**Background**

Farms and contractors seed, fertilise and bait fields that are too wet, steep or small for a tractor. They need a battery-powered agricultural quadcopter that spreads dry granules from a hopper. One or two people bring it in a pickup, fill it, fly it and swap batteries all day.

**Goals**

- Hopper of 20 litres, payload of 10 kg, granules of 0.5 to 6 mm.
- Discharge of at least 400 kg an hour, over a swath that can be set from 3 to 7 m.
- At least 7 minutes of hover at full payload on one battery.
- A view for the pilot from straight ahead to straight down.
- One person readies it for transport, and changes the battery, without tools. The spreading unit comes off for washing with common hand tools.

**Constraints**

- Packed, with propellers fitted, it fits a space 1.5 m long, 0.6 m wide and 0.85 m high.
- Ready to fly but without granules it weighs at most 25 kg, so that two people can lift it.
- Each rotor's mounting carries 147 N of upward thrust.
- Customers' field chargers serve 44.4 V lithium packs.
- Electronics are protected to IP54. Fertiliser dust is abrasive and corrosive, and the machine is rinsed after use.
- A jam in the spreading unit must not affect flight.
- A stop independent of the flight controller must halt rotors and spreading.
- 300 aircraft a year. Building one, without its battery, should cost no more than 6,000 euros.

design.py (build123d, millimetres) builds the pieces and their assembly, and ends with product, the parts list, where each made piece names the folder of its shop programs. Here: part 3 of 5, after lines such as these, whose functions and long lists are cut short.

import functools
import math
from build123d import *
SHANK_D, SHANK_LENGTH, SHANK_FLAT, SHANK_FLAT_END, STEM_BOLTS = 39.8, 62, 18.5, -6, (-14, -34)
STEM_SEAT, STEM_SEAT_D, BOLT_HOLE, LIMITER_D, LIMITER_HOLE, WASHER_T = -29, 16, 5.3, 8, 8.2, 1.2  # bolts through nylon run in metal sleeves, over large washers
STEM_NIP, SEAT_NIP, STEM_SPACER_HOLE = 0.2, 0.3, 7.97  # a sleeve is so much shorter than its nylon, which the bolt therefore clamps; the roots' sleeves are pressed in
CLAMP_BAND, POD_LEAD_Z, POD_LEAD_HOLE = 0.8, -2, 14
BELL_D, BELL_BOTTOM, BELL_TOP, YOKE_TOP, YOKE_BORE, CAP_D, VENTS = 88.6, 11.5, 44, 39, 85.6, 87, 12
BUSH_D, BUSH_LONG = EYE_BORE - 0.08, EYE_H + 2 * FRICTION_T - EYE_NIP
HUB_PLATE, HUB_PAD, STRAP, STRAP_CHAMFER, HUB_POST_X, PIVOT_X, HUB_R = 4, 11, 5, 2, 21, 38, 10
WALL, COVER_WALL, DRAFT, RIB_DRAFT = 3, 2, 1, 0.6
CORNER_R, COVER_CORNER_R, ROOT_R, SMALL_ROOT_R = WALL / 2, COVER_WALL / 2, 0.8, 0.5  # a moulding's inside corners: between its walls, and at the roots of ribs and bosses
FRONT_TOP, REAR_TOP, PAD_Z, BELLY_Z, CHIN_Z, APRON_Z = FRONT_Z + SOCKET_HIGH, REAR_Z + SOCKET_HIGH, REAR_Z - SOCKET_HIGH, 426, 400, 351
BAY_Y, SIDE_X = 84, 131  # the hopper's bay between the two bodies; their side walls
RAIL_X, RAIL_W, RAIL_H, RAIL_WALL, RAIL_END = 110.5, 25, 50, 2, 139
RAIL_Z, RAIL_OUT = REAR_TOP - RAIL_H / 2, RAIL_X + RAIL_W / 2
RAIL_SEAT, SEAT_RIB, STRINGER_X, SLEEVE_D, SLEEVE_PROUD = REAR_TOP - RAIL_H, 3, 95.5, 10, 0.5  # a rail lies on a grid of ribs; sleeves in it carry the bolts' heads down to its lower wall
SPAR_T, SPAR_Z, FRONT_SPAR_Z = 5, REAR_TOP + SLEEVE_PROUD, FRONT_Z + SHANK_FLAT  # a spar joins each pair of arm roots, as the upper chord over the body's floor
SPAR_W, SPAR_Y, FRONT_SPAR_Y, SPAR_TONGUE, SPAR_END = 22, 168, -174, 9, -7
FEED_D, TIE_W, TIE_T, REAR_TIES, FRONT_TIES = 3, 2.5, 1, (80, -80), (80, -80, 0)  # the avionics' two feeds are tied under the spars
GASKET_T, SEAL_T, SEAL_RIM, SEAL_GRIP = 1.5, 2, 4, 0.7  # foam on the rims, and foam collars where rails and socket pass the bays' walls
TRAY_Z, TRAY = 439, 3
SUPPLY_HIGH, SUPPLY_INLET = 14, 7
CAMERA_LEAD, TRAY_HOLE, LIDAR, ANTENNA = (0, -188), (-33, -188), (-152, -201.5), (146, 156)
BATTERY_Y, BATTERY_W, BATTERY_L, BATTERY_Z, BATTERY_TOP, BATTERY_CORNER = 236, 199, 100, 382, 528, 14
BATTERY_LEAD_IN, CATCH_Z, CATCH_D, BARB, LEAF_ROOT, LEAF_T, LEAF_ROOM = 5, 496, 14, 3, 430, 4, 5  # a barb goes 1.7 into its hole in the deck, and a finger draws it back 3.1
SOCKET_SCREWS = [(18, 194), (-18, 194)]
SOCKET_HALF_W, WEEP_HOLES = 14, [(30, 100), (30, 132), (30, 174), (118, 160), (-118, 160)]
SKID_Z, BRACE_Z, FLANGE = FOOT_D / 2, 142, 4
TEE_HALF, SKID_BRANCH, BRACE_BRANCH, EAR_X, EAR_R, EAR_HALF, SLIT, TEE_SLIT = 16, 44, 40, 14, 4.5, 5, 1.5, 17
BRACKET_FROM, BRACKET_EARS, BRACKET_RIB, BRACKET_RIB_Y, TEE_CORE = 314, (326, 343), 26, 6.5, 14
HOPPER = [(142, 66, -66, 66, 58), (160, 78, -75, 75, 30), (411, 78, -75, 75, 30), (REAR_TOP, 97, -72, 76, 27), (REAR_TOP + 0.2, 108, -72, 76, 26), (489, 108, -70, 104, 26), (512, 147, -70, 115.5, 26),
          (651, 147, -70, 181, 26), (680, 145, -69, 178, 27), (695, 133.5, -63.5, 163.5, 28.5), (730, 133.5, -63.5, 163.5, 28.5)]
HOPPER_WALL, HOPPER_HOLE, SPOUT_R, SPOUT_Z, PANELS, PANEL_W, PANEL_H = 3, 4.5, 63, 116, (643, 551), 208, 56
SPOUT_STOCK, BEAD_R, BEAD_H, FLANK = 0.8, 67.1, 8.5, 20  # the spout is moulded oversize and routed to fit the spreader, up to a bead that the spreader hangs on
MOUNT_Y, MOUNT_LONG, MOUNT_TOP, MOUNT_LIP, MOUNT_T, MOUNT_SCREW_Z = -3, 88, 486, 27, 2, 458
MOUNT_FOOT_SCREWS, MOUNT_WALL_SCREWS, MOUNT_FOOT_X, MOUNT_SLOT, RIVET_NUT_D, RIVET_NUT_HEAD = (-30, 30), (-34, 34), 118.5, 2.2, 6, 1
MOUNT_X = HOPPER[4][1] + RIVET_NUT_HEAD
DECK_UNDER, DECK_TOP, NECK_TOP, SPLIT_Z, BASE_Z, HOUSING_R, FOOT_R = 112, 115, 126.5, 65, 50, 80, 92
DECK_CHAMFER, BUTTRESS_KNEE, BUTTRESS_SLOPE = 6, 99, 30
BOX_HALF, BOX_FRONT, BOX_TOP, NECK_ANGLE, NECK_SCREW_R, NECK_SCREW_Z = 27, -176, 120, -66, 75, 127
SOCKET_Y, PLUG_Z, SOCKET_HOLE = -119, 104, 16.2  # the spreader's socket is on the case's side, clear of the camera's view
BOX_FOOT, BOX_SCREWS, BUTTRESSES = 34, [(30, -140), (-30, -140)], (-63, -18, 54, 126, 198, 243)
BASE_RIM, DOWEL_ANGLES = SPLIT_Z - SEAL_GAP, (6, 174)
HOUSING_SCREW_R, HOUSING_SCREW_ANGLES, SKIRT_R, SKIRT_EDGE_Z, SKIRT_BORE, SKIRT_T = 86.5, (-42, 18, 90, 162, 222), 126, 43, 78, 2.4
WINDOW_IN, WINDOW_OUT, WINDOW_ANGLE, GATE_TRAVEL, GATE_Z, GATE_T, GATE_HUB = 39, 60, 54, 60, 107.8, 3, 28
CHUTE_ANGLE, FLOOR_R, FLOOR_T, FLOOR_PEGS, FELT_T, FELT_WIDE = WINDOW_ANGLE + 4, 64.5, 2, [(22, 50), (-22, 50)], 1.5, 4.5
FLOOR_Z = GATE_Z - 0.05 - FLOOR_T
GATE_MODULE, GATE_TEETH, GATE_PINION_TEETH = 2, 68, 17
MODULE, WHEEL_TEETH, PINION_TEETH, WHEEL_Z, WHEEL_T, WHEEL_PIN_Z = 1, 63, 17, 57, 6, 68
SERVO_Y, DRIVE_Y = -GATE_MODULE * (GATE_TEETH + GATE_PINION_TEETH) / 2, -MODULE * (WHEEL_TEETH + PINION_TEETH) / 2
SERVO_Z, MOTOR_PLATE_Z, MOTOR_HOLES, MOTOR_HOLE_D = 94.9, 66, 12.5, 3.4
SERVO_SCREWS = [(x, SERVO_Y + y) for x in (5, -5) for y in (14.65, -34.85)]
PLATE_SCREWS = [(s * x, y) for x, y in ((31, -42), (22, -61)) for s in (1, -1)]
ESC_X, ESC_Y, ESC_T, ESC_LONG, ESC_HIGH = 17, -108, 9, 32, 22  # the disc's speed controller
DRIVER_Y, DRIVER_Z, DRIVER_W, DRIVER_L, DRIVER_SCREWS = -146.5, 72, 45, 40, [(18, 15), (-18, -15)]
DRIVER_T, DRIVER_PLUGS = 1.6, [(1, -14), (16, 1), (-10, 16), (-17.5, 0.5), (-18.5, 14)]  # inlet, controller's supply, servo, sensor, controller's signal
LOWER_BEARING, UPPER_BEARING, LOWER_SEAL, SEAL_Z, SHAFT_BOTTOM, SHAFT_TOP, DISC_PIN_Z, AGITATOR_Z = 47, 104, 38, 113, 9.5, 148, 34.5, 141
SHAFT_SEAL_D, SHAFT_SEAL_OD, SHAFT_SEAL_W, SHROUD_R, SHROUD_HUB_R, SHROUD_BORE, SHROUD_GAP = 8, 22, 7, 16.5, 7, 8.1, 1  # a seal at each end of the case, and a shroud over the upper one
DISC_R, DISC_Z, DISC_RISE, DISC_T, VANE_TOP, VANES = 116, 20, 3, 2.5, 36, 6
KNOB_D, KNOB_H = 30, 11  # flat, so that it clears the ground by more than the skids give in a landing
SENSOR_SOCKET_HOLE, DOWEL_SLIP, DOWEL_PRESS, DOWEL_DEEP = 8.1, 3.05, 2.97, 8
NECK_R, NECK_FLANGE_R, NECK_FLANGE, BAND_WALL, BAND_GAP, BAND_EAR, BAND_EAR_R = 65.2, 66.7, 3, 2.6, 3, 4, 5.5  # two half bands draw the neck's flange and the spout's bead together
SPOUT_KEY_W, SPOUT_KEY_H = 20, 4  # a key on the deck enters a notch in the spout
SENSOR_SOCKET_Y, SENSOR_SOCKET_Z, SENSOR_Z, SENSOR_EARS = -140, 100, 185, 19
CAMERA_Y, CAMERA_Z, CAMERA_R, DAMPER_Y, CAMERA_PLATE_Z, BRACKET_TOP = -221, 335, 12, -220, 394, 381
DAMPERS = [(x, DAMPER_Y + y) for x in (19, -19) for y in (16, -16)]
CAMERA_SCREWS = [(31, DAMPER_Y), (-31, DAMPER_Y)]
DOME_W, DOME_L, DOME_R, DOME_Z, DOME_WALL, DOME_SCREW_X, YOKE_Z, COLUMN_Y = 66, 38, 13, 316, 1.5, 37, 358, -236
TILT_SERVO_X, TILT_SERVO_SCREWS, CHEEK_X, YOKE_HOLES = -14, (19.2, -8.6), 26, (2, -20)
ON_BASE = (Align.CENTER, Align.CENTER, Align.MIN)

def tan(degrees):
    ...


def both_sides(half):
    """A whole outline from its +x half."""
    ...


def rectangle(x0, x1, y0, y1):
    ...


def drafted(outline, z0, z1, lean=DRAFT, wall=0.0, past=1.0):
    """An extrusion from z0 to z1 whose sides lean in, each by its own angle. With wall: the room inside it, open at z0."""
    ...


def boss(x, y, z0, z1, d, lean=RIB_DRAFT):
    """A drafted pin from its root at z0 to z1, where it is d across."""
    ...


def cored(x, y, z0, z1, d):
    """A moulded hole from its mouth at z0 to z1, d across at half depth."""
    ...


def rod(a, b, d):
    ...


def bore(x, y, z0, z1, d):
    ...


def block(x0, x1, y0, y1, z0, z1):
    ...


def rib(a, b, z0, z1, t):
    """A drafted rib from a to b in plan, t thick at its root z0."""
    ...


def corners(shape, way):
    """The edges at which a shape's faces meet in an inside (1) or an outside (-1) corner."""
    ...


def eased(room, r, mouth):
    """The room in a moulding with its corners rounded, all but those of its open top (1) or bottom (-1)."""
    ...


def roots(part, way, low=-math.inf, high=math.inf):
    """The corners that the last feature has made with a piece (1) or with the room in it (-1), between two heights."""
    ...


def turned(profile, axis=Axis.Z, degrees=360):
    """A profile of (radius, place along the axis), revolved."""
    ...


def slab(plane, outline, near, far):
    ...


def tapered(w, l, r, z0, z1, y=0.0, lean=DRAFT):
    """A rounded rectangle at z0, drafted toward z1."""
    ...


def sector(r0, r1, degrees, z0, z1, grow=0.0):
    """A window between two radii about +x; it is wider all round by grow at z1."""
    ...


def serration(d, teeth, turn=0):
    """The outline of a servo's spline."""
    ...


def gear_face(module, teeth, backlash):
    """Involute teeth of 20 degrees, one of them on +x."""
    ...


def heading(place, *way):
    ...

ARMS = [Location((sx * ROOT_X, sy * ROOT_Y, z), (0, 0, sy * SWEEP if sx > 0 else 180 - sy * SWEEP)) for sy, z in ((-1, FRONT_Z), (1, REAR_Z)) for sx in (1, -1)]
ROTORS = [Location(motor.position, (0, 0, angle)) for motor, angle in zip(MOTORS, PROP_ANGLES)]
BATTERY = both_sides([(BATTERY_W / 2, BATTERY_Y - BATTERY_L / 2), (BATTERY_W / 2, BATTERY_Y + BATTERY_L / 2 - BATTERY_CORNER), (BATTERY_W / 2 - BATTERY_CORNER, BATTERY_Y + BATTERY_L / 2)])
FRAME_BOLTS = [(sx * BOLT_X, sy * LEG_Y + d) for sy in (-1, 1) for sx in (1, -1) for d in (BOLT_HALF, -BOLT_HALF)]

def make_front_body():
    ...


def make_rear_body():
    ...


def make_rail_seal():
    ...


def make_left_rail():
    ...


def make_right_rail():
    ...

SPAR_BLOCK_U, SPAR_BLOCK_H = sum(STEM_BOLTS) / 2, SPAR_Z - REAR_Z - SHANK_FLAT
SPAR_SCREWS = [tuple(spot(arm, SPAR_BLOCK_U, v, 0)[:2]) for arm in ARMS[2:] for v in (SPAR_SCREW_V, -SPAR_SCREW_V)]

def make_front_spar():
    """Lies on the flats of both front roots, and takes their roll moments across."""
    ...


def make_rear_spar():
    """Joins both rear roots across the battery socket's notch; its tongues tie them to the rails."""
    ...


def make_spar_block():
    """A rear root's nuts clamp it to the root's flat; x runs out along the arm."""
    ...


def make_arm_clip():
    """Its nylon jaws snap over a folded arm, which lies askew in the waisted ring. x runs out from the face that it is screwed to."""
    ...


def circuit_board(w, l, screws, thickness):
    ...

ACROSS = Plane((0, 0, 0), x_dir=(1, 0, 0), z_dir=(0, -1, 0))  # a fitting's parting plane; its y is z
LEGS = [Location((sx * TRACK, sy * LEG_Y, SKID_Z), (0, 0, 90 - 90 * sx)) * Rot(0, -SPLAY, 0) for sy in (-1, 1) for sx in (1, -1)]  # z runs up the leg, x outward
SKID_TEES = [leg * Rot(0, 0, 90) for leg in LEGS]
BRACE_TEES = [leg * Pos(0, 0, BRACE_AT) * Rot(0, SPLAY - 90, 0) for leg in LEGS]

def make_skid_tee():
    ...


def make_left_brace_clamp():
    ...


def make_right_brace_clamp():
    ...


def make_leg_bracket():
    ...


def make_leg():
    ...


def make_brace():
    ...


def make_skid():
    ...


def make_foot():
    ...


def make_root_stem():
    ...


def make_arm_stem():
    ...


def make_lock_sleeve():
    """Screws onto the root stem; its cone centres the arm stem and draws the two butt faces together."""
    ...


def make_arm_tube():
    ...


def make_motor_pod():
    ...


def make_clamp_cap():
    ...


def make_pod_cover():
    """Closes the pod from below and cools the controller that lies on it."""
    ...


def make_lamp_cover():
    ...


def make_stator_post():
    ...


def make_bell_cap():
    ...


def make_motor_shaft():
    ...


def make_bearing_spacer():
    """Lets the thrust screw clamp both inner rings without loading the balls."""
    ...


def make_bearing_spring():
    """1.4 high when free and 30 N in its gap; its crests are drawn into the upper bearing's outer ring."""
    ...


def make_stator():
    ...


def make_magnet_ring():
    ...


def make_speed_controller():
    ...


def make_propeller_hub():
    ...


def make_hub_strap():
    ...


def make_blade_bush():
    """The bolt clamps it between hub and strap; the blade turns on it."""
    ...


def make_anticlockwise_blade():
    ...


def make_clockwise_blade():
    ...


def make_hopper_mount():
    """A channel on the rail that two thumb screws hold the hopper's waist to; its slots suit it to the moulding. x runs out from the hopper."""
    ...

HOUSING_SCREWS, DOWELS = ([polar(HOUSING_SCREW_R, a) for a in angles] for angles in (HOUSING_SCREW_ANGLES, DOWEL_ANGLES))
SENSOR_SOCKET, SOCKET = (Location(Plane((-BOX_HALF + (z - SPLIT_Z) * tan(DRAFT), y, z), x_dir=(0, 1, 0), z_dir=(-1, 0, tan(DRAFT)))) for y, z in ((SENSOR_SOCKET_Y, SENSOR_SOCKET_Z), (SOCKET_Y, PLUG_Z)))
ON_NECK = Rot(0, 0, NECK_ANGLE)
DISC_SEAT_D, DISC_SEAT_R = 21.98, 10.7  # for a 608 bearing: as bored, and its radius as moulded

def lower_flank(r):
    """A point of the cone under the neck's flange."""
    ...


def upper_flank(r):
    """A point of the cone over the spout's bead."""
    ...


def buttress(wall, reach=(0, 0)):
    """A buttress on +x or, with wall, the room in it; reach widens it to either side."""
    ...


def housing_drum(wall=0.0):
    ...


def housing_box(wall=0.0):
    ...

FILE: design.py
@functools.cache
def housing_hull(wall=0.0, r=0.0):
    """The housing's outside or, with wall, the room in it, whose corners have the radius r. The two buttresses beside the box open into it, so that no knife edge stands between."""
    reach = {BUTTRESSES[0]: (4 * wall, 0), BUTTRESSES[-1]: (0, 4 * wall)}
    with BuildPart() as box:
        add(housing_box(wall))
        add(drafted(rectangle(-BOX_HALF, BOX_HALF, BOX_FRONT + 1, -73), SPLIT_Z, BOX_TOP, DRAFT, wall) if wall else drafted(rectangle(-BOX_HALF + 0.8, BOX_HALF - 0.8, BOX_FRONT + 1.8, -74), DECK_TOP - 8, BOX_TOP))
    with BuildPart() as hull:
        add(eased(housing_drum(wall), r, -1))
        add([Rot(0, 0, a) * solid for a in BUTTRESSES for solid in eased(buttress(wall, reach.get(a, (0, 0))), r, -1)])
        add(eased(box.part, r, -1))
    return hull.part


def housing_moulding():
    with BuildPart() as hull:
        add(housing_hull())
        fillet([e for e in corners(hull.part, 1) if abs(e.center().X) < BOX_HALF + 1 and e.center().Y < 0 and e.center().Z < DECK_UNDER], CORNER_R)  # where the box leaves the drum
        fillet([e for e in corners(hull.part, 1) if e.length > 25 and e.center().Z < BUTTRESS_KNEE], ROOT_R)  # and where the buttresses do
    with BuildPart() as box:
        add(housing_box())
        add(drafted(rectangle(-BOX_FOOT, BOX_FOOT, BOX_FRONT + 3.5, -80), SPLIT_Z, SPLIT_Z + 3, 2))  # its foot
        fillet(roots(box, 1, low=SPLIT_Z + 2), CORNER_R)
    with BuildPart() as part:
        add(boss(0, 0, SPLIT_Z, SPLIT_Z + 3, 2 * FOOT_R - 0.2, 2))  # foot
        fillet(faces().sort_by(Axis.Z)[-1].edges(), 1.5)
        add(housing_drum())
        fillet(roots(part, 1), CORNER_R)
        add(hull.part)
        add(box.part)
        add([boss(x, y, SPLIT_Z + 1, SPLIT_Z + 14, 7) for x, y in HOUSING_SCREWS] + [boss(x, y, SPLIT_Z + 1, SPLIT_Z + 11, 7) for x, y in DOWELS + BOX_SCREWS])
        add([drafted(rectangle(-BOX_HALF - 1.2, BOX_HALF + 1.2, y - 1.5, y + 1.5), SPLIT_Z, BOX_TOP - 4) for y in (BOX_FRONT + 6, BOX_FRONT + 22)])
        add(turned([(SPOUT_R + 0.15, DECK_TOP - 1), (NECK_R, DECK_TOP - 1), lower_flank(NECK_R), lower_flank(NECK_FLANGE_R), (NECK_FLANGE_R, NECK_TOP), (SPOUT_R + 0.9, NECK_TOP), (SPOUT_R + 0.27, NECK_TOP - 1)]))  # neck
        fillet(roots(part, 1), ROOT_R)
        add(drafted(rectangle(0.2 - SPOUT_KEY_W / 2, SPOUT_KEY_W / 2 - 0.2, SPOUT_R - 3, SPOUT_R + 0.6), DECK_TOP - 1, SPOUT_Z + SPOUT_KEY_H - 0.5))
        add(housing_hull(WALL, CORNER_R), mode=Mode.SUBTRACT)
        add([boss(0, 0, DECK_TOP - 1, SEAL_Z + 7.5, GATE_HUB - 0.4), bore(0, 0, UPPER_BEARING, DECK_UNDER + 1, GATE_HUB - 0.2)])
        fillet(roots(part, 1), SMALL_ROOT_R)
        add(turned([(0, UPPER_BEARING), (11.5, UPPER_BEARING), (DISC_SEAT_R, UPPER_BEARING + 0.8), (DISC_SEAT_R, UPPER_BEARING + 7), (9, UPPER_BEARING + 7), (9, SEAL_Z), (11, SEAL_Z), (11, SEAL_Z + 6.7), (11.3, SEAL_Z + 7.5), (0, SEAL_Z + 7.5)]),
            mode=Mode.SUBTRACT)
        with PolarLocations(0, 2):
            add(sector(WINDOW_IN, WINDOW_OUT, WINDOW_ANGLE, DECK_UNDER - 1, DECK_TOP + 1, 0.5), mode=Mode.SUBTRACT)
        add([cored(x, y, SPLIT_Z - 1, SPLIT_Z + 12, 2.8) for x, y in HOUSING_SCREWS] + [cored(x, y, SPLIT_Z - 1, SPLIT_Z + 9.8, 2.3) for x, y in BOX_SCREWS], mode=Mode.SUBTRACT)
        add([cored(x, y, SPLIT_Z - 1, SPLIT_Z + DOWEL_DEEP - 0.5, 2) for x, y in DOWELS], mode=Mode.SUBTRACT)  # cored small, so that the bosses don't sink, and drilled out
    return part.part


def make_spreader_housing():
    with BuildPart() as part:
        add(housing_moulding())
        add(bore(0, 0, UPPER_BEARING, UPPER_BEARING + 7, DISC_SEAT_D), mode=Mode.SUBTRACT)
        add([SENSOR_SOCKET * bore(0, 0, -5, 1, SENSOR_SOCKET_HOLE), SOCKET * bore(0, 0, -5, 1, SOCKET_HOLE), *(bore(x, y, SPLIT_Z - 1, SPLIT_Z + DOWEL_DEEP, DOWEL_SLIP) for x, y in DOWELS)], mode=Mode.SUBTRACT)
    return part.part


BAND_R, BAND_LIP_R = BEAD_R, NECK_R + 0.2
BAND_SECTION = [lower_flank(BAND_R), lower_flank(BAND_LIP_R), (BAND_LIP_R, BOX_TOP + 0.3), (BAND_R + BAND_WALL, BOX_TOP + 1.5), (BAND_R + BAND_WALL, NECK_TOP + BEAD_H + 1.8),
                (SPOUT_R + 1.6, NECK_TOP + BEAD_H + 3.6), upper_flank(SPOUT_R + 1.6), upper_flank(BAND_R)]


def make_neck_clamp():
    """Half of a V-band. It grips the soft bead and clears the flange's rim, and its ears stay apart, so the screws wedge bead and flange together."""
    face, seat = BAND_GAP / 2, BAND_GAP / 2 + BAND_EAR
    with BuildPart() as part:
        add(turned(BAND_SECTION))
        split(bisect_by=ACROSS.offset(-face), keep=Keep.BOTTOM)
        for s in (1, -1):  # ears
            add(ACROSS * boss(s * NECK_SCREW_R, NECK_SCREW_Z, -face, -seat, 2 * BAND_EAR_R, 2))
            add(ACROSS * drafted(rectangle(*sorted((s * (BAND_R + 0.5), s * NECK_SCREW_R)), NECK_SCREW_Z - BAND_EAR_R + 0.3, NECK_SCREW_Z + BAND_EAR_R - 0.3), -face, -seat, 2))
            add(rod((s * NECK_SCREW_R, 0, NECK_SCREW_Z), (s * NECK_SCREW_R, seat, NECK_SCREW_Z), 4.4), mode=Mode.SUBTRACT)
    return part.part


@functools.cache
def base_hull(wall=0.0):
    with BuildPart() as hull:
        add(boss(0, 0, BASE_RIM + wall, BASE_Z + wall, 2 * (FOOT_R - wall) - 1, 2))
    return hull.part


def base_moulding():
    floor = BASE_Z + WALL
    with BuildPart() as part:
        add(base_hull())
        add(drafted(rectangle(-BOX_FOOT, BOX_FOOT, BOX_FRONT, -80), BASE_RIM, BASE_RIM - WALL, 3))
        fillet(roots(part, 1), CORNER_R)
        add(eased(base_hull(WALL), CORNER_R, 1), mode=Mode.SUBTRACT)
        add([boss(x, y, floor - 1, SPLIT_Z, 7.4) for x, y in HOUSING_SCREWS + DOWELS] + [boss(x, y, BASE_RIM - 1, SPLIT_Z, 6) for x, y in BOX_SCREWS])
        add([boss(0, 0, BASE_Z + 1, LOWER_SEAL - 0.5, 27, 2), boss(0, 0, floor - 1, LOWER_BEARING + 7, 27, 2)])
        fillet(roots(part, 1, high=BASE_Z + 1), CORNER_R)
        posts = [boss(x, y, floor - 1, FLOOR_Z, 5) for x, y in FLOOR_PEGS] + [boss(x, y, floor - 1, MOTOR_PLATE_Z, 6) for x, y in PLATE_SCREWS]
        posts += [boss(x, DRIVER_Y + y, BASE_RIM - 1, DRIVER_Z, 6) for x, y in DRIVER_SCREWS]
        for x, y in SERVO_SCREWS[:2]:  # the servo's posts stand in pairs, with a web between
            root = floor - 1 if y > -FOOT_R else BASE_RIM - 1
            posts.append(rib((-x, y), (x, y), root, SERVO_Z - 1, WALL + 1).fuse(*[boss(s * x, y, root, SERVO_Z, 8) for s in (1, -1)]))
        add(posts)
        fillet(roots(part, 1), SMALL_ROOT_R)
        add([boss(x, y, FLOOR_Z, FLOOR_Z + FLOOR_T - 0.4, 2.9) for x, y in FLOOR_PEGS])
        with PolarLocations(0, 2):  # chutes from the gate to the disc
            add(sector(WINDOW_IN - 3, WINDOW_OUT + 3, CHUTE_ANGLE + 7, FLOOR_Z, floor - 1, 0.6))
        fillet(roots(part, 1), CORNER_R)
        with PolarLocations(0, 2):
            add(eased(sector(WINDOW_IN - 0.8, WINDOW_OUT + 0.8, CHUTE_ANGLE + 2, FLOOR_Z + 0.1, BASE_Z - 2, 0.6), COVER_CORNER_R, 1), mode=Mode.SUBTRACT)
        add(turned([(0, LOWER_SEAL - 0.5), (11.3, LOWER_SEAL - 0.5), (11, LOWER_SEAL + 0.3), (11, LOWER_SEAL + SHAFT_SEAL_W), (9, LOWER_SEAL + SHAFT_SEAL_W),
                    (9, LOWER_BEARING), (DISC_SEAT_R, LOWER_BEARING), (DISC_SEAT_R, LOWER_BEARING + 6.2), (11.5, LOWER_BEARING + 7), (0, LOWER_BEARING + 7)]), mode=Mode.SUBTRACT)
        add([cored(x, y, SPLIT_Z + 1, BASE_Z - 1, 3.9) for x, y in HOUSING_SCREWS] + [cored(x, y, MOTOR_PLATE_Z + 1, floor, 2.3) for x, y in PLATE_SCREWS], mode=Mode.SUBTRACT)
        add([cored(x, y, SERVO_Z + 1, SERVO_Z - 26, 3.3) for x, y in SERVO_SCREWS] + [cored(x, DRIVER_Y + y, DRIVER_Z + 1, BASE_RIM - 1, 2.3) for x, y in DRIVER_SCREWS], mode=Mode.SUBTRACT)
        add([cored(x, y, BASE_Z - 1 if y > -FOOT_R else BASE_RIM - WALL - 1, SERVO_Z - 28.5, 5) for x, y in SERVO_SCREWS], mode=Mode.SUBTRACT)  # the posts are cored from both ends
        add([cored(x, y, SPLIT_Z + 1, BASE_RIM - WALL - 1, 3.2) for x, y in BOX_SCREWS], mode=Mode.SUBTRACT)
    return part.part


def make_spreader_base():
    with BuildPart() as part:
        add(base_moulding())
        add([bore(0, 0, LOWER_BEARING, LOWER_BEARING + 7, DISC_SEAT_D), *(bore(x, y, SPLIT_Z - DOWEL_DEEP, SPLIT_Z + 1, DOWEL_PRESS) for x, y in DOWELS)], mode=Mode.SUBTRACT)
    return part.part


def make_spreader_gasket():
    with BuildPart() as part:
        with BuildSketch():
            Circle(FOOT_R)
            Polygon(*rectangle(-BOX_HALF, BOX_HALF, BOX_FRONT, -80), align=None)
            Circle(FOOT_R - 3.4, mode=Mode.SUBTRACT)
            Polygon(*rectangle(WALL - BOX_HALF, BOX_HALF - WALL, BOX_FRONT + WALL + 1, -80), align=None, mode=Mode.SUBTRACT)
            with Locations(*HOUSING_SCREWS, *DOWELS):
                Circle(3.8, mode=Mode.SUBTRACT)
        extrude(amount=GASKET_T)
    return part.part


def make_deflector():
    """Keeps the thrown granules down."""
    with BuildPart() as part:
        add(turned([(SKIRT_BORE + 0.2, BASE_Z), (FOOT_R + 2, BASE_Z), (SKIRT_R - 0.05, SKIRT_EDGE_Z + 2), (SKIRT_R, SKIRT_EDGE_Z), (FOOT_R + 1.6, BASE_Z - SKIRT_T), (SKIRT_BORE, BASE_Z - SKIRT_T)]))
        add([bore(x, y, 0, BASE_Z + 1, 3.8) for x, y in HOUSING_SCREWS], mode=Mode.SUBTRACT)
    return part.part


GATE_BACKLASH, BACKLASH, SPLINE_D, SPLINE_TEETH = 0.4, 0.25, 5.9, 25
PINION_SPLINE = serration(SPLINE_D + 0.04, SPLINE_TEETH, 180)  # 25T servo spline


def make_gate():
    with BuildPart() as part:
        extrude(gear_face(GATE_MODULE, GATE_TEETH, GATE_BACKLASH), amount=GATE_T, dir=(0, 0, 1))
        add(bore(0, 0, -1, GATE_T + 1, GATE_HUB + 0.1), mode=Mode.SUBTRACT)
        with PolarLocations(0, 2, -GATE_TRAVEL):
            add(sector(WINDOW_IN, WINDOW_OUT, WINDOW_ANGLE, -1, GATE_T + 1), mode=Mode.SUBTRACT)
    return part.part


def make_gate_floor():
    """The gate slides on it. It shuts the gate's windows off from the gear case wherever they stand."""
    with BuildPart() as part:
        with BuildSketch():
            Circle(FLOOR_R)
            Circle(GATE_HUB / 2 + 0.1, mode=Mode.SUBTRACT)
            with Locations(*FLOOR_PEGS):
                Circle(1.6, mode=Mode.SUBTRACT)
        extrude(amount=FLOOR_T)
        with PolarLocations(0, 2):
            add(sector(WINDOW_IN, WINDOW_OUT, WINDOW_ANGLE + 2, -1, FLOOR_T + 1), mode=Mode.SUBTRACT)
    return part.part


def make_gate_wiper():
    """Felt under the deck: two rings and four bars that press on the gate, round each window."""
    with BuildPart() as part:
        with BuildSketch():
            Circle(WINDOW_OUT + FELT_WIDE)
            Circle(WINDOW_IN - FELT_WIDE, mode=Mode.SUBTRACT)
            for start, degrees in ((0, WINDOW_ANGLE), (90, 180 - WINDOW_ANGLE - 2 * (GATE_TRAVEL - WINDOW_ANGLE))):
                with PolarLocations(0, 2, start):
                    add(sector(WINDOW_IN, WINDOW_OUT, degrees, -1, 0).faces().sort_by(Axis.Z)[-1], mode=Mode.SUBTRACT)
            fillet([v for v in vertices() if WINDOW_IN - 1 < math.hypot(v.X, v.Y) < WINDOW_OUT + 1], 1)
        extrude(amount=FELT_T)
    return part.part


def make_gate_pinion():
    with BuildPart() as part:
        extrude(gear_face(GATE_MODULE, GATE_PINION_TEETH, GATE_BACKLASH), amount=GATE_T, dir=(0, 0, 1))
        add(slab(Plane.XY, PINION_SPLINE, -1, GATE_T + 1), mode=Mode.SUBTRACT)
    return part.part


WHEEL_HUB_D, WHEEL_HUB, WHEEL_BORE, PINION_T, PINION_BORE = 18, 15, 10, 8, 4.97


def make_disc_wheel():
    with BuildPart() as part:
        extrude(gear_face(MODULE, WHEEL_TEETH, BACKLASH), amount=WHEEL_T, dir=(0, 0, 1))
        add(bore(0, 0, WHEEL_T, WHEEL_HUB, WHEEL_HUB_D))
        add([bore(0, 0, -1, WHEEL_HUB + 1, WHEEL_BORE), rod((0, -10, WHEEL_PIN_Z - WHEEL_Z), (0, 10, WHEEL_PIN_Z - WHEEL_Z), 3)], mode=Mode.SUBTRACT)
    return part.part


def make_motor_pinion():
    with BuildPart() as part:
        extrude(gear_face(MODULE, PINION_TEETH, BACKLASH), amount=PINION_T, dir=(0, 0, 1))
        add(bore(0, 0, -1, PINION_T + 1, PINION_BORE), mode=Mode.SUBTRACT)
    return part.part


SHAFT_LOWER = [(2.4, SHAFT_BOTTOM), (3, SHAFT_BOTTOM + 0.6), (3, DISC_Z + 2), (3.6, DISC_Z + 2), (3.985, DISC_Z + 2.4), (3.985, LOWER_BEARING + 7), (WHEEL_BORE / 2 - 0.3, LOWER_BEARING + 7),
               (WHEEL_BORE / 2 - 0.02, LOWER_BEARING + 7.3), (WHEEL_BORE / 2 - 0.02, UPPER_BEARING - 30), (WHEEL_BORE / 2, UPPER_BEARING - 29.5)]
SHAFT_UPPER = [(3.4, SHAFT_TOP), (4, SHAFT_TOP - 1.5), (4, UPPER_BEARING), (WHEEL_BORE / 2, UPPER_BEARING)]
SHAFT_PINS = [(DISC_PIN_Z, 2.98), (WHEEL_PIN_Z, 2.98), (AGITATOR_Z, 2.98)]


def make_disc_shaft():
    with BuildPart() as part:
        add(turned([(0, SHAFT_BOTTOM), *SHAFT_LOWER, *SHAFT_UPPER[::-1], (0, SHAFT_TOP)]))
        add([rod((0, -6, z), (0, 6, z), d) for z, d in SHAFT_PINS], mode=Mode.SUBTRACT)
    return part.part


SHROUD_Z, SHROUD_ROOF, SHROUD_TOP = DECK_TOP + SHROUD_GAP, SEAL_Z + SHAFT_SEAL_W + 0.5 + SHROUD_GAP, AGITATOR_Z + 4.5
SHROUD_OUTSIDE = [(SHROUD_HUB_R - 1, SHROUD_TOP), (SHROUD_HUB_R, SHROUD_TOP - 1), (SHROUD_HUB_R, AGITATOR_Z - 5), (SHROUD_R, SHROUD_ROOF + 1), (SHROUD_R, SHROUD_Z)]
SHROUD_INSIDE = [(GATE_HUB / 2 + 0.7, SHROUD_Z), (GATE_HUB / 2 + 0.3, SHROUD_Z + 0.4), (GATE_HUB / 2 + 0.3, SHROUD_ROOF), (SHROUD_BORE / 2, SHROUD_ROOF)]


def make_seal_shroud():
    """Turns with the shaft, on the agitator's pin. It sheds the granules, and its skirt makes a labyrinth with the seal's boss."""
    with BuildPart() as part:
        add(turned([*SHROUD_OUTSIDE, *SHROUD_INSIDE, (SHROUD_BORE / 2, SHROUD_TOP)]))
        add(rod((0, -SHROUD_R, AGITATOR_Z), (0, SHROUD_R, AGITATOR_Z), 3.1), mode=Mode.SUBTRACT)
    return part.part


def make_spreading_disc():
    hub = DISC_PIN_Z + 2
    with BuildPart() as part:
        add(turned([(4.05, DISC_Z), (20, DISC_Z), (DISC_R - 0.05, DISC_Z + DISC_RISE), (DISC_R, DISC_Z + DISC_RISE + DISC_T), (20, DISC_Z + DISC_T), (8.2, DISC_Z + DISC_T), (7.8, hub), (4.5, hub), (4.05, hub - 0.5)]))
        with PolarLocations(0, VANES):
            add([drafted(rectangle(29, DISC_R - 2, -1.3, 1.3), DISC_Z + 2, VANE_TOP, [1, 12, 1, 50]) & turned([(0, 60), (0, DISC_Z + 1), (20, DISC_Z + 1), (DISC_R, DISC_Z + DISC_RISE + 1), (DISC_R, 60)]),
                 drafted(rectangle(7, 22, -1, 1), DISC_Z + 2, hub - 6, [1, 42, 1, 1])])
        add(drafted(rectangle(-1.6, 1.6, -9, 9), hub + 1, DISC_PIN_Z - 1.5), mode=Mode.SUBTRACT)  # for the drive pin
    return part.part


def make_motor_plate():
    with BuildPart() as part:
        with BuildSketch():
            Polygon(*both_sides([(25.5, -65.5), (36, -43), (35, -37), (14, -21)]), align=None)
            fillet(vertices(), 3)
            with Locations(*PLATE_SCREWS):
                Circle(1.55, mode=Mode.SUBTRACT)
            with Locations((MOTOR_HOLES, DRIVE_Y), (-MOTOR_HOLES, DRIVE_Y)):  # ISO 273 medium: the pilot alone locates the motor
                Circle(MOTOR_HOLE_D / 2, mode=Mode.SUBTRACT)
            with Locations((0, DRIVE_Y)):
                Circle(6.55, mode=Mode.SUBTRACT)
        extrude(amount=2)
    return part.part


def make_driver_board():
    return circuit_board(DRIVER_W, DRIVER_L, DRIVER_SCREWS, DRIVER_T)


# ---------------------------------------------------------------- camera

def make_camera_plate():
    with BuildPart() as part:
        with BuildSketch():
            with Locations((0, DAMPER_Y)):
                RectangleRounded(72, 46, 7)
                Circle(10, mode=Mode.SUBTRACT)
            with Locations(*DAMPERS):
                Circle(3, mode=Mode.SUBTRACT)
            with Locations(*CAMERA_SCREWS):
                Circle(1.6, mode=Mode.SUBTRACT)
        extrude(amount=2)
    return part.part


def make_camera_bracket():
    with BuildPart() as part:
        with BuildSketch(Plane.XY.offset(BRACKET_TOP - 2)):
            with Locations((0, DAMPER_Y - 3)):
                RectangleRounded(52, 52, 6)
            with Locations(*DAMPERS):
                Circle(3, mode=Mode.SUBTRACT)
        extrude(amount=2)
        with BuildSketch(Plane.XY.offset(YOKE_Z)):
            with Locations((0, CAMERA_Y)):
                RectangleRounded(DOME_W, DOME_L, DOME_R)
                SlotCenterToCenter(2 * DOME_SCREW_X, 7)
        extrude(amount=5)
        add(bore(0, COLUMN_Y, YOKE_Z, BRACKET_TOP, 25))
        add(bore(0, COLUMN_Y, YOKE_Z + 5, BRACKET_TOP + 1, 20), mode=Mode.SUBTRACT)
        for x0, x1, low, r in ((CHEEK_X, CHEEK_X + 3, CAMERA_Z, 7), (TILT_SERVO_X + 2.5, TILT_SERVO_X + 8.5, CAMERA_Z - 3, 9.5)):  # cheeks
            add([block(x0, x1, CAMERA_Y - r, CAMERA_Y + r, low, YOKE_Z + 1), rod((x0, CAMERA_Y, low), (x1, CAMERA_Y, low), 2 * r)])
        add(block(TILT_SERVO_X, TILT_SERVO_X + 10, CAMERA_Y - 6.4, CAMERA_Y + 6.4, CAMERA_Z - 6.4, CAMERA_Z + 17), mode=Mode.SUBTRACT)  # window for the servo
        add([rod((TILT_SERVO_X, CAMERA_Y, CAMERA_Z + z), (TILT_SERVO_X + 10, CAMERA_Y, CAMERA_Z + z), 1.7) for z in TILT_SERVO_SCREWS], mode=Mode.SUBTRACT)
        add(rod((CHEEK_X - 1, CAMERA_Y, CAMERA_Z), (CHEEK_X + 4, CAMERA_Y, CAMERA_Z), 3.05), mode=Mode.SUBTRACT)
        add([bore(x, CAMERA_Y + 12.5, YOKE_Z - 1, YOKE_Z + 6, 4.5) for x in YOKE_HOLES] + [bore(s * DOME_SCREW_X, CAMERA_Y, YOKE_Z - 1, YOKE_Z + 6, 1.7) for s in (1, -1)], mode=Mode.SUBTRACT)
    return part.part


def dome_hull(wall=0.0):
    with BuildPart() as hull:
        add(tapered(DOME_W - 2 * wall, DOME_L - 2 * wall, DOME_R - wall, YOKE_Z, DOME_Z + wall, CAMERA_Y))
        fillet(faces().sort_by(Axis.Z)[0].edges(), DOME_R - 2 - wall)
    return hull.part


def make_camera_dome():
    with BuildPart() as part:
        add(dome_hull())
        with BuildSketch(Plane.XY.offset(YOKE_Z)):
            with Locations((0, CAMERA_Y)):
                SlotCenterToCenter(2 * DOME_SCREW_X, 7)
                with GridLocations(2 * DOME_SCREW_X, 0, 2, 1):
                    Circle(1.2, mode=Mode.SUBTRACT)
        extrude(amount=-2)
        add(dome_hull(DOME_WALL), mode=Mode.SUBTRACT)
    return part.part


# ---------------------------------------------------------------- bought units

def make_battery():
    front, side = BATTERY_Y - BATTERY_L / 2, BATTERY_W / 2
    with BuildPart() as part:
        add(slab(Plane.XY, BATTERY, BATTERY_Z, BATTERY_TOP))
        chamfer(faces().sort_by(Axis.Z)[-1].edges(), 2)
        chamfer(faces().sort_by(Axis.Z)[0].edges(), BATTERY_LEAD_IN)
        add(block(-26, 26, front - 1, front + 17, BATTERY_Z - 1, BATTERY_Z + 20), mode=Mode.SUBTRACT)  # bay with the contacts
        add([block(-55, 55, BATTERY_Y + s * 22 - 12, BATTERY_Y + s * 22 + 12, BATTERY_TOP - 30, BATTERY_TOP + 1) for s in (1, -1)] + [block(-55, 55, BATTERY_Y - 12, BATTERY_Y + 12, BATTERY_TOP - 30, BATTERY_TOP - 12)],
            mode=Mode.SUBTRACT)  # sunk handle
        for s in (1, -1):  # spring latches: a finger presses the leaf's end, above the deck
            back = side - LEAF_T - LEAF_ROOM
            add([block(*sorted((s * back, s * (side - LEAF_T))), BATTERY_Y - 12, BATTERY_Y + 12, LEAF_ROOT, BATTERY_TOP + 1),
                 *(block(*sorted((s * back, s * (side + 1))), BATTERY_Y + d - 1, BATTERY_Y + d + 1, LEAF_ROOT, BATTERY_TOP + 1) for d in (11, -11))], mode=Mode.SUBTRACT)
            ramp = slab(Plane.XZ, [(s * x, CATCH_Z + z) for x, z in ((side - 1, -8), (side + BARB, 2), (side + BARB, 8), (side - 1, 8))], -BATTERY_Y - 8, -BATTERY_Y + 8)
            add(ramp & rod((0, BATTERY_Y, CATCH_Z), (s * BATTERY_W, BATTERY_Y, CATCH_Z), CATCH_D - 1.4))
            add(slab(Plane.XZ, [(s * x, CATCH_Z + z) for x, z in ((side - 1, 6), (side + 1.35, 8.5), (side + 1.35, 10.5), (side - 1, 10.5))], -BATTERY_Y - 8, -BATTERY_Y + 8))  # the leaf rests on the well's wall here
    return part.part


def make_battery_socket():
    front = BATTERY_Y - BATTERY_L / 2
    with BuildPart() as part:
        add([block(-SOCKET_HALF_W, SOCKET_HALF_W, front - 10, front - 1, BATTERY_Z + 1, REAR_TOP), block(-24, 24, front - 0.5, front + 15, BATTERY_Z + 1, BATTERY_Z + 4.5), block(-12, 12, front - 2, front + 15, BATTERY_Z + 1, BATTERY_Z + 20)])
        add([bore(x, y, BATTERY_Z, BATTERY_Z + 6, 3.2) for x, y in SOCKET_SCREWS], mode=Mode.SUBTRACT)
    return part.part


def cased_unit(w, l, h, ears=0.0):
    """A cased board with a row of keyed sockets in each side; ears is the reach of its screw holes along x."""
    with BuildPart() as part:
        with BuildSketch():
            RectangleRounded(w, l, 3)
        extrude(amount=h)
        chamfer(faces().sort_by(Axis.Z)[-1].edges(), 0.8)
        with GridLocations(w, 10, 2, int(l // 12)):
            add(block(-3, 3, -3.8, 3.8, h - 7, h - 3), mode=Mode.SUBTRACT)
        if ears:
            with BuildSketch():
                RectangleRounded(2 * ears + 9, 16, 4)
                with GridLocations(2 * ears, 0, 2, 1):
                    Circle(1.7, mode=Mode.SUBTRACT)
            extrude(amount=2)
    return part.part


def make_converter():
    return cased_unit(84, 38, 24, 47)


def make_avionics_supply():
    with BuildPart() as part:
        add(cased_unit(30, 24, SUPPLY_HIGH))
        with GridLocations(2 * SUPPLY_INLET, 0, 2, 1):  # latching sockets of the two feeds
            add(block(-4, 4, -4, 4, SUPPLY_HIGH - 2, SUPPLY_HIGH), mode=Mode.SUBTRACT)
    return part.part


def make_radio():
    return cased_unit(48, 40, 15, 29)


def make_position_receiver():
    return cased_unit(48, 32, 22, 29)


def make_flight_controller():
    return cased_unit(46, 56, 18)


def make_termination_receiver():
    return cased_unit(30, 50, 12)


def make_arm_plug():
    with BuildPart() as part:
        add(slab(Plane.XY, [(-7.8, -4), (5.5, -4), (7.8, -1.7), (7.8, 1.7), (5.5, 4), (-7.8, 4)], 0, 18))  # XT60, mated
    return part.part


def make_arm_fuse():
    """A cylindrical fuse along y, in its two clips."""
    with BuildPart() as part:
        add([rod((0, -11.2, 9), (0, 11.2, 9), 14.3), *(block(-7, 7, *sorted((s * 4, s * 10)), 0, 9) for s in (1, -1))])
    return part.part


def make_lidar():
    with BuildPart() as part:
        add(turned([(0, 0), (14, 0), (14, -7.5), (12, -9.5), (0, -9.5)]))
        add([bore(x, 0, -10, -8.5, 9) for x in (6, -6)], mode=Mode.SUBTRACT)
    return part.part


def make_antenna():
    """An SMA bulkhead, a knuckle and a rod that slants toward -x."""
    with BuildPart() as part:
        add([bore(0, 0, 8, 0, 6.35), turned([(0, 0), (5, 0), (5, -3), (4, -3), (4, -7), (4.8, -7), (4.8, -22), (0, -22)])])
        with Locations((0, 0, -24)):
            Sphere(5.4)
        add(Pos(0, 0, -24) * Rot(0, 40, 0) * turned([(0, 0), (4.4, 0), (4.4, -40), (3.6, -42), (3.3, -121), (2, -123), (0, -123)]))
    return part.part


def make_antenna_nut():
    return hexagon(8, 2.5, 6.35)


def make_y_connector():
    with BuildPart() as part:
        with BuildSketch(Plane.XZ):
            Polygon((-13, 0), (-13, -18), (-5, -31), (5, -31), (13, -18), (13, 0), align=None)
            fillet(vertices(), 2.5)
        extrude(amount=6, both=True)
        add([bore(x, 0, -1, 5, 9) for x in (7, -7)] + [bore(0, 0, -30, -36, 9)])
        add([block(-8, 8, s * 6 - 0.5, s * 6 + 0.5, -17, -10) for s in (1, -1)], mode=Mode.SUBTRACT)  # label recesses
    return part.part


def make_spreader_socket():
    """A sealed panel socket; the panel lies from z = 0 down."""
    with BuildPart() as part:
        add(turned([(0, -9), (8, -9), (8, 0), (9.5, 0), (9.5, 2.5), (8, 2.5), (8, 11.5), (6.6, 11.5), (6.6, 1), (0, 1)]))
    return part.part


def make_spreader_socket_nut():
    return hexagon(18, 2, 16)


def make_spreader_plug():
    with BuildPart() as part:
        add(turned([(0, 1), (6.45, 1), (6.45, 11.5), (8, 11.5), (8, 4.5), (9.5, 4.5), (9.5, 17), (8, 17), (8, 50), (5, 56), (0, 56)]))
        with BuildSketch(Plane.XY.offset(17)):  # grip
            RectangleRounded(19, 19, 3)
        extrude(amount=20)
        with BuildSketch(Plane.XY.offset(39)):  # gland nut
            RegularPolygon(9, 6, major_radius=False)
        extrude(amount=9)
    return part.part

def make_sensor_socket():
    """M8 circular connector; the panel lies from z = 0 down."""
    with BuildPart() as part:
        add(turned([(0, -10), (4, -10), (4, 0), (5.5, 0), (5.5, 2), (4, 2), (4, 9), (0, 9)]))
    return part.part


def make_sensor_plug():
    with BuildPart() as part:
        add(turned([(0, 9), (4, 9), (4, 3), (5, 3), (5, 12), (4.5, 12), (4.5, 26), (2.5, 33), (0, 33)]))
    return part.part


def make_level_sensor():
    with BuildPart() as part:
        add(turned([(0, 0), (14, 0), (14, 9), (12, 11), (0, 11)]))
        with BuildSketch():
            SlotCenterToCenter(2 * SENSOR_EARS, 9)
            with GridLocations(2 * SENSOR_EARS, 0, 2, 1):
                Circle(1.6, mode=Mode.SUBTRACT)
        extrude(amount=2)
    return part.part


DRIVE_D, DRIVE_LONG, DRIVE_BASE = 50, 35, 7


def make_disc_motor():
    """An outrunner's base and stator."""
    with BuildPart() as part:
        add(turned([(2.55, -1.8), (6.5, -1.8), (6.5, 0), (19, 0), (22, DRIVE_BASE), (8, DRIVE_BASE), (8, DRIVE_BASE + 2), (21, DRIVE_BASE + 2), (21, DRIVE_LONG - 4), (2.55, DRIVE_LONG - 4)]))
        add([bore(s * MOTOR_HOLES, 0, 0, 6, 3) for s in (1, -1)], mode=Mode.SUBTRACT)
    return part.part


def make_disc_motor_shaft():
    """Its bell and shaft."""
    with BuildPart() as part:
        add(turned([(0, DRIVE_LONG), (DRIVE_D / 2 - 2, DRIVE_LONG), (DRIVE_D / 2, DRIVE_LONG - 2), (DRIVE_D / 2, DRIVE_BASE + 1), (21.5, DRIVE_BASE + 1), (21.5, DRIVE_LONG - 3), (2.5, DRIVE_LONG - 3),
                    (2.5, -12), (2, -12.5), (0, -12.5)]))
    return part.part


def make_disc_controller():
    with BuildPart() as part:
        with BuildSketch():
            RectangleRounded(ESC_T, ESC_LONG, 2)
        extrude(amount=ESC_HIGH)
    return part.part


# case length, width, length over the ears, top, bottom, output from the near end, collar and its height, spline and its height, ear holes
GATE_SERVO = (40.4, 20, 54.5, 10, 26.7, 10.1, 13, 1.6, SPLINE_D, 3.8, [(y - SERVO_Y, x) for x, y in SERVO_SCREWS], 4.4)
TILT_SERVO = (22.8, 12.2, 32.3, 6.8, 15.9, 6.1, 11.6, 4, 4.8, 3, [(-z, 0) for z in TILT_SERVO_SCREWS], 2.3)


def servo_case(length, wide, ears, up, down, near, collar, collar_h, spline, _, holes, hole):
    middle = near - length / 2
    with BuildPart() as part:
        add([block(near - length, near, -wide / 2, wide / 2, -down, up), block(middle - ears / 2, middle + ears / 2, -wide / 2, wide / 2, 0, 2.5), bore(0, 0, up, up + collar_h, collar)])
        add([bore(0, 0, up + collar_h - 2, up + collar_h, spline + 0.1)] + [bore(x, y, 0, 2.5, hole) for x, y in holes], mode=Mode.SUBTRACT)
    return part.part


def servo_output(servo, teeth, shoulder, screw):
    top = servo[3] + servo[7]
    with BuildPart() as part:
        add([bore(0, 0, top - 1.95, top + shoulder, servo[8]), slab(Plane.XY, serration(servo[8], teeth), top, top + servo[9])])
        add(bore(0, 0, top - 1, top + servo[9], screw), mode=Mode.SUBTRACT)
    return part.part


def make_gate_servo():
    return servo_case(*GATE_SERVO)


def make_gate_servo_output():
    return servo_output(GATE_SERVO, SPLINE_TEETH, 1, 3)


def make_tilt_servo():
    return servo_case(*TILT_SERVO)


def make_tilt_servo_output():
    return servo_output(TILT_SERVO, 20, 0.1, 2)


def make_camera():
    near, far = TILT_SERVO_X + 11, CHEEK_X - 0.3
    middle = (near + far) / 2
    with BuildPart() as part:
        add(rod((near, 0, 0), (far, 0, 0), 2 * CAMERA_R - 1))
        with BuildSketch(Plane.XZ):
            with Locations((middle, 0)):
                RectangleRounded(far - near - 1, 19, 6)
        extrude(amount=CAMERA_R)
        add([rod((middle, -10, 0), (middle, -15, 0), 10), *(rod((middle + x, -10, 0), (middle + x, -13.3, 0), 6.4) for x in (9.3, -9.3))])  # lens and two lamps
        add([rod((middle, -14, 0), (middle, -16, 0), 6), slab(Plane.YZ, serration(TILT_SERVO[8] + 0.02, 20), near - 1, near + 2.85), rod((far - 5.5, 0, 0), (far + 1, 0, 0), 3.1)], mode=Mode.SUBTRACT)
    return part.part


def make_damper():
    high = CAMERA_PLATE_Z - BRACKET_TOP
    with BuildPart() as part:
        with BuildSketch(Plane.XZ):
            with BuildLine():
                Polyline((4.5, 0), (3, 0), (3, -2), (4, -2), (3.2, -3.5), (1.5, -3.5), (1.5, high + 3.5), (3.2, high + 3.5), (4, high + 2), (3, high + 2), (3, high), (4.5, high))
                ThreePointArc((4.5, high), (7.5, high / 2), (4.5, 0))
            make_face()
        revolve(axis=Axis.Z)
    return part.part


def make_shaft_seal():
    """Its closed back and its dust lip lie at z = 0, and face the dirt."""
    r, h, w = SHAFT_SEAL_D / 2, (SHAFT_SEAL_OD - SHAFT_SEAL_D) / 2, SHAFT_SEAL_W  # h is the room between shaft and housing
    case = [(0.93, 0), (1, 0.1), (1, 0.9), (0.93, 1), (0.76, 1), (0.72, 0.95), (0.72, 0.28)]
    lip = [(0.3, 0.28), (0.25, 0.42), (0.3, 0.56), (0.3, 0.76), (0.36, 0.8), (0.36, 0.88), (0.3, 0.95), (0.23, 0.95), (0, 0.72), (0.205, 0.28), (0.17, 0.2), (0, 0.05), (0.04, 0)]
    with BuildPart() as seal:
        with BuildSketch(Plane.XZ):
            with BuildLine():
                Polyline(*[(r + a * h, b * w) for a, b in case], *[(r + a * w, b * w) for a, b in lip], close=True)
            make_face()
            with Locations((r + 0.34 * w, 0.66 * w)):
                Circle(0.07 * w)  # garter spring
        revolve(axis=Axis.Z)
    return seal.part


def grommet(hole, inside, wall):
    """A rubber bush with a lip on each side of a wall, which lies from z = 0 up."""
    with BuildPart() as part:
        add(turned([(inside / 2, -1.5), (hole / 2 + 0.5, -1.5), (hole / 2 + 1.2, 0), (hole / 2, 0), (hole / 2, wall), (hole / 2 + 1.2, wall), (hole / 2 + 0.5, wall + 1.5), (inside / 2, wall + 1.5)]))
    return part.part


def make_o_ring():
    with BuildPart() as part:
        Torus(23.5, 1)
    return part.part


def ring(bore_d, outside, high):
    with BuildPart() as part:
        add(turned(rectangle(bore_d / 2, outside / 2, 0, high)))
    return part.part


def hexagon(flats, high, thread):
    with BuildPart() as part:
        with BuildSketch():
            RegularPolygon(flats / 2, 6, major_radius=False)
            Circle(thread / 2, mode=Mode.SUBTRACT)
        extrude(amount=high)
    return part.part


def lock_nut(d):
    flats, high, over = {3: (5.5, 2.4, 4), 4: (7, 3.2, 5), 5: (8, 4.7, 6.2)}[d]
    with BuildPart() as part:
        add([hexagon(flats, high, d), turned([(d / 2, high), (0.47 * flats, high), (0.4 * flats, over), (d / 2, over)])])
    return part.part


def screw(head, d, length):
    """head: cap (ISO 4762), button (ISO 7380), sunk (ISO 10642) or tapping."""
    r, key = d / 2, {3: 2.5, 4: 3, 5: 4}.get(d, 0.6 * d) * (1 if head == "cap" else 0.78)
    top = {"cap": [(r, 0), (0.75 * d + 0.5, 0), (0.75 * d + 0.5, 0.9 * d), (0.65 * d + 0.5, d), (0, d)], "button": [(r, 0), (0.95 * d, 0), (0.95 * d, 0.08 * d), (0.75 * d, 0.36 * d), (0.4 * d, 0.55 * d), (0, 0.55 * d)],
           "sunk": [(r, -0.62 * d), (1.12 * d, 0), (0, 0)], "tapping": [(r, 0), (0.95 * d, 0), (0.95 * d, 0.48 * d), (0.62 * d, 0.83 * d), (0, 0.83 * d)]}[head]
    tip = [(0.1 * d, -length), (r, 0.8 * d - length)] if head == "tapping" else [(0.38 * d, -length), (r, 0.12 * d - length)]
    with BuildPart() as part:
        add(turned([(0, -length), *tip, *top]))
        with BuildSketch(Plane.XY.offset(top[-1][1])):
            RegularPolygon(key / 2, 6, major_radius=False)
        extrude(amount=-0.4 * d, mode=Mode.SUBTRACT)
    return part.part


def dowel(d, length):
    with BuildPart() as part:
        add(turned([(0, 0), (0.4 * d, 0), (d / 2, 0.1 * d), (d / 2, length - 0.1 * d), (0.4 * d, length), (0, length)]))
    return part.part


def insert(d, length):
    with BuildPart() as part:
        add(turned(rectangle(d / 2, d / 2 + 0.5, -length, 0)))
    return part.part


def set_screw(d, length):
    with BuildPart() as part:
        add(turned([(0, -length), (0.38 * d, -length), (d / 2, 0.12 * d - length), (d / 2, 0), (0, 0)]))
        with BuildSketch():
            RegularPolygon(d / 4, 6, major_radius=False)
        extrude(amount=-0.4 * d, mode=Mode.SUBTRACT)
    return part.part


def thumb_screw(length):
    """DIN 653, M4."""
    with BuildPart() as part:
        add(turned([(0, -length), (1.5, -length), (2, 0.5 - length), (2, 0), (7.6, 0), (8, 0.4), (8, 3.1), (7.6, 3.5), (0, 3.5)]))
    return part.part


def make_rivet_nut():
    """M4, with a closed end; the hopper's wall lies from z = 0 down."""
    with BuildPart() as part:
        add(turned([(0, -12), (RIVET_NUT_D / 2, -12), (RIVET_NUT_D / 2, 0), (6, 0), (6, RIVET_NUT_HEAD), (2, RIVET_NUT_HEAD), (2, -11), (0, -11)]))
    return part.part


def make_edge_strip():
    """Keeps the cables off a rail's sawn end, which lies at z = 0."""
    w, h = RAIL_W - 2 * RAIL_WALL, RAIL_H - 2 * RAIL_WALL
    with BuildPart() as part:
        with BuildSketch():
            RectangleRounded(RAIL_W, RAIL_H, 1)
        extrude(amount=1.5)
        with BuildSketch():
            Rectangle(w + 0.08, h + 0.08)  # grips the rail's inside
        extrude(amount=-2.5)
        with BuildSketch():
            RectangleRounded(w - 2, h - 2, 2)
        extrude(amount=3, both=True, mode=Mode.SUBTRACT)
    return part.part


def make_cable_tie():
    """Drawn tight round a spar, whose underside lies at z = 0, and a feed under it; the spar runs along x."""
    inside = both_sides([(FEED_D / 4, -FEED_D), (SPAR_W / 2, 0), (SPAR_W / 2, SPAR_T)])
    with BuildPart() as part:
        with BuildSketch(Plane.YZ):
            Polygon(*inside, align=None)
            offset(amount=TIE_T)
            Polygon(*inside, align=None, mode=Mode.SUBTRACT)
        extrude(amount=TIE_W / 2, both=True)
        with Locations((0, 0, SPAR_T)):  # head
            Box(4.7, 5, 3.6, align=ON_BASE)
    return part.part


def make_hand_nut():
    with BuildPart() as part:
        with BuildSketch(Plane.XY.offset(3)):
            Circle(KNOB_D / 2)
            with PolarLocations(KNOB_D / 2 + 3, 6):
                Circle(6, mode=Mode.SUBTRACT)
        extrude(amount=KNOB_H - 3)
        Cylinder(9, 3, align=ON_BASE)
        add(bore(0, 0, 0, KNOB_H, 6), mode=Mode.SUBTRACT)
    return part.part


def facing(point, way):
    """The place of a screw that bears at point, its head toward way."""
    return Location(Plane(Vector(point), z_dir=Vector(way)))


# ---------------------------------------------------------------- assembly

UP, DOWN, AHEAD, BEHIND, LEFT, RIGHT = [0, 0, 1], [0, 0, -1], [0, -1, 0], [0, 1, 0], [1, 0, 0], [-1, 0, 0]
HUBS = [rotor * Pos(0, 0, BELL_TOP) for rotor in ROTORS]
PIVOTS = [hub * Rot(0, 0, turn) * Pos(PIVOT_X, 0, HUB_PAD + BUSH_LONG / 2) for hub in HUBS for turn in (0, 180)]
CLOCKWISE = (0, 3)  # front left and rear right
MOUNTS = [Location((s * MOUNT_X, MOUNT_Y, REAR_TOP), (0, 0, 90 - 90 * s)) for s in (1, -1)]
ANTENNAS = [Location((s * ANTENNA[0], ANTENNA[1], PAD_Z), (0, 0, 90 - 70 * s)) for s in (1, -1)]
SERVO = Location((0, SERVO_Y, SERVO_Z), (0, 0, 90))
TILT = Location(Plane((TILT_SERVO_X, CAMERA_Y, CAMERA_Z), x_dir=(0, 0, -1), z_dir=(1, 0, 0)))
DRIVE = Pos(0, DRIVE_Y, MOTOR_PLATE_Z + 2)
PINION_TURN = -90 + 90 / PINION_TEETH
TRAY_TOP = TRAY_Z + TRAY
SPLICE = Location((-84, -168, 195), (0, 0, 30))
SENSOR = Location(Plane((-HOPPER[1][1], 0, SENSOR_Z), x_dir=BEHIND, z_dir=RIGHT))
RAIL_SEALS = [Location(Plane((sx * RAIL_X, sy * (BAY_Y + (top - RAIL_Z) * tan(DRAFT)), RAIL_Z), x_dir=LEFT, z_dir=(0, -sy, -tan(DRAFT)))) for sy, top in ((-1, FRONT_TOP), (1, REAR_TOP)) for sx in (1, -1)]
RAIL_ENDS = [Location(Plane((sx * RAIL_X, sy * RAIL_END, RAIL_Z), x_dir=LEFT, z_dir=(0, sy, 0))) for sy in (-1, 1) for sx in (1, -1)]
SOCKET_SEAL = Location(Plane((0, BATTERY_Y - BATTERY_L / 2 - 4.72, REAR_TOP), x_dir=LEFT, z_dir=(0, -1, tan(0.5))))
STEM_FIXINGS = [arm * Pos(u, 0, STEM_SEAT) for arm in ARMS for u in STEM_BOLTS]
NECK_CLAMPS = [ON_NECK * Rot(0, 0, turn) for turn in (0, 180)]
RAIL_SPACER, SEAT_SPACER, STEM_SPACER = SPAR_Z - RAIL_SEAT - RAIL_WALL, RAIL_SEAT - PAD_Z + FLANGE - SEAT_NIP, -SHANK_FLAT - STEM_SEAT - STEM_NIP
TIES = [Pos(x, y, z) for places, y, z in ((REAR_TIES, SPAR_Y, SPAR_Z), (FRONT_TIES, FRONT_SPAR_Y, FRONT_SPAR_Z)) for x in places]
CLAMP_BOLTS = [place * Pos(s * EAR_X, 0, SKID_BRANCH - 6) for place in SKID_TEES for s in (1, -1)] + [leg * Pos(EAR_X + 0.5, 0, z) for leg in LEGS for z in BRACKET_EARS]
CLAMP_BOLTS = [place * Rot(90 if heading(place, 0, 1, 0)[1] > 0.5 or heading(place, 0, -1, 0)[0] * place.position.X > 1 else -90, 0, 0) for place in CLAMP_BOLTS]  # heads ahead or outward
PIN_BOLTS = [place * Rot(90 if heading(place, 0, 1, 0)[1] > 0.5 or heading(place, 0, -1, 0)[0] * place.position.X > 1 else -90, 0, 0) for place in SKID_TEES + BRACE_TEES]
FLIP = Rot(180, 0, 0)

if __name__ == "__main__":
    root_stem, arm_stem, sleeve, arm_tube, pod, clamp_cap = make_root_stem(), make_arm_stem(), make_lock_sleeve(), make_arm_tube(), make_motor_pod(), make_clamp_cap()
    pod_cover, lamp_cover, post, bell_cap, motor_shaft, stator = make_pod_cover(), make_lamp_cover(), make_stator_post(), make_bell_cap(), make_motor_shaft(), make_stator()
    magnets, controller, hub, strap, clockwise, anticlockwise = make_magnet_ring(), make_speed_controller(), make_propeller_hub(), make_hub_strap(), make_clockwise_blade(), make_anticlockwise_blade()
    clip, bracket, leg, brace, skid, skid_tee, foot = make_arm_clip(), make_leg_bracket(), make_leg(), make_brace(), make_skid(), make_skid_tee(), make_foot()
    left_clamp, right_clamp, bearing_spacer, pod_grommet = make_left_brace_clamp(), make_right_brace_clamp(), make_bearing_spacer(), grommet(POD_LEAD_HOLE, 10.6, 3.9)
    mount, antenna, damper, o_ring, plug, arm_fuse, antenna_nut = make_hopper_mount(), make_antenna(), make_damper(), make_o_ring(), make_arm_plug(), make_arm_fuse(), make_antenna_nut()
    bush, bearing_spring, spar_block, tie, neck_clamp, shaft_seal = make_blade_bush(), make_bearing_spring(), make_spar_block(), make_cable_tie(), make_neck_clamp(), make_shaft_seal()
    rail_seal, edge_strip, rivet_nut, large_washer, lead_grommet = make_rail_seal(), make_edge_strip(), make_rivet_nut(), ring(BOLT_HOLE, 15, WASHER_T), grommet(9, 6, WALL)
    screw, lock_nut, ring, dowel, insert, set_screw, thumb_screw = map(functools.cache, (screw, lock_nut, ring, dowel, insert, set_screw, thumb_screw))
    assembly = Compound(children=[
        Location() * make_rear_body(),  # Rear body-1
        Location() * make_front_body(),  # Front body-1
        Pos(RAIL_X, 0, RAIL_Z) * make_left_rail(),  # Left rail-1
        Pos(-RAIL_X, 0, RAIL_Z) * make_right_rail(),  # Right rail-1
        *[place * rail_seal for place in RAIL_SEALS],  # Rail seal
        *[place * edge_strip for place in RAIL_ENDS],  # Edge strip
        *[Pos(x, y, RAIL_SEAT + RAIL_WALL) * ring(BOLT_HOLE, SLEEVE_D, RAIL_SPACER) for x, y in FRAME_BOLTS],  # Rail spacer
        *[Pos(x, y, PAD_Z - FLANGE) * ring(BOLT_HOLE, LIMITER_D, SEAT_SPACER) for x, y in FRAME_BOLTS],  # Seat spacer
        *[Pos(x, y, PAD_Z - FLANGE - WASHER_T) * large_washer for x, y in FRAME_BOLTS],  # Frame washer
        *[Pos(x, y, SPAR_Z) * screw("cap", 5, 75) for x, y in FRAME_BOLTS[:4]],  # Frame bolt
        *[Pos(x, y, SPAR_Z + SPAR_T) * screw("sunk", 5, 80) for x, y in FRAME_BOLTS[4:]],  # Spar bolt
        *[Pos(x, y, PAD_Z - FLANGE - WASHER_T) * FLIP * lock_nut(5) for x, y in FRAME_BOLTS],  # Frame nut
        Pos(0, 0, FRONT_SPAR_Z) * make_front_spar(),  # Front spar-1
        Pos(0, 0, SPAR_Z) * make_rear_spar(),  # Rear spar-1
        *[arm * Pos(SPAR_BLOCK_U, 0, SHANK_FLAT) * spar_block for arm in ARMS[2:]],  # Spar block
        *[Pos(x, y, SPAR_Z + SPAR_T) * screw("sunk", 5, 16) for x, y in SPAR_SCREWS],  # Spar screw
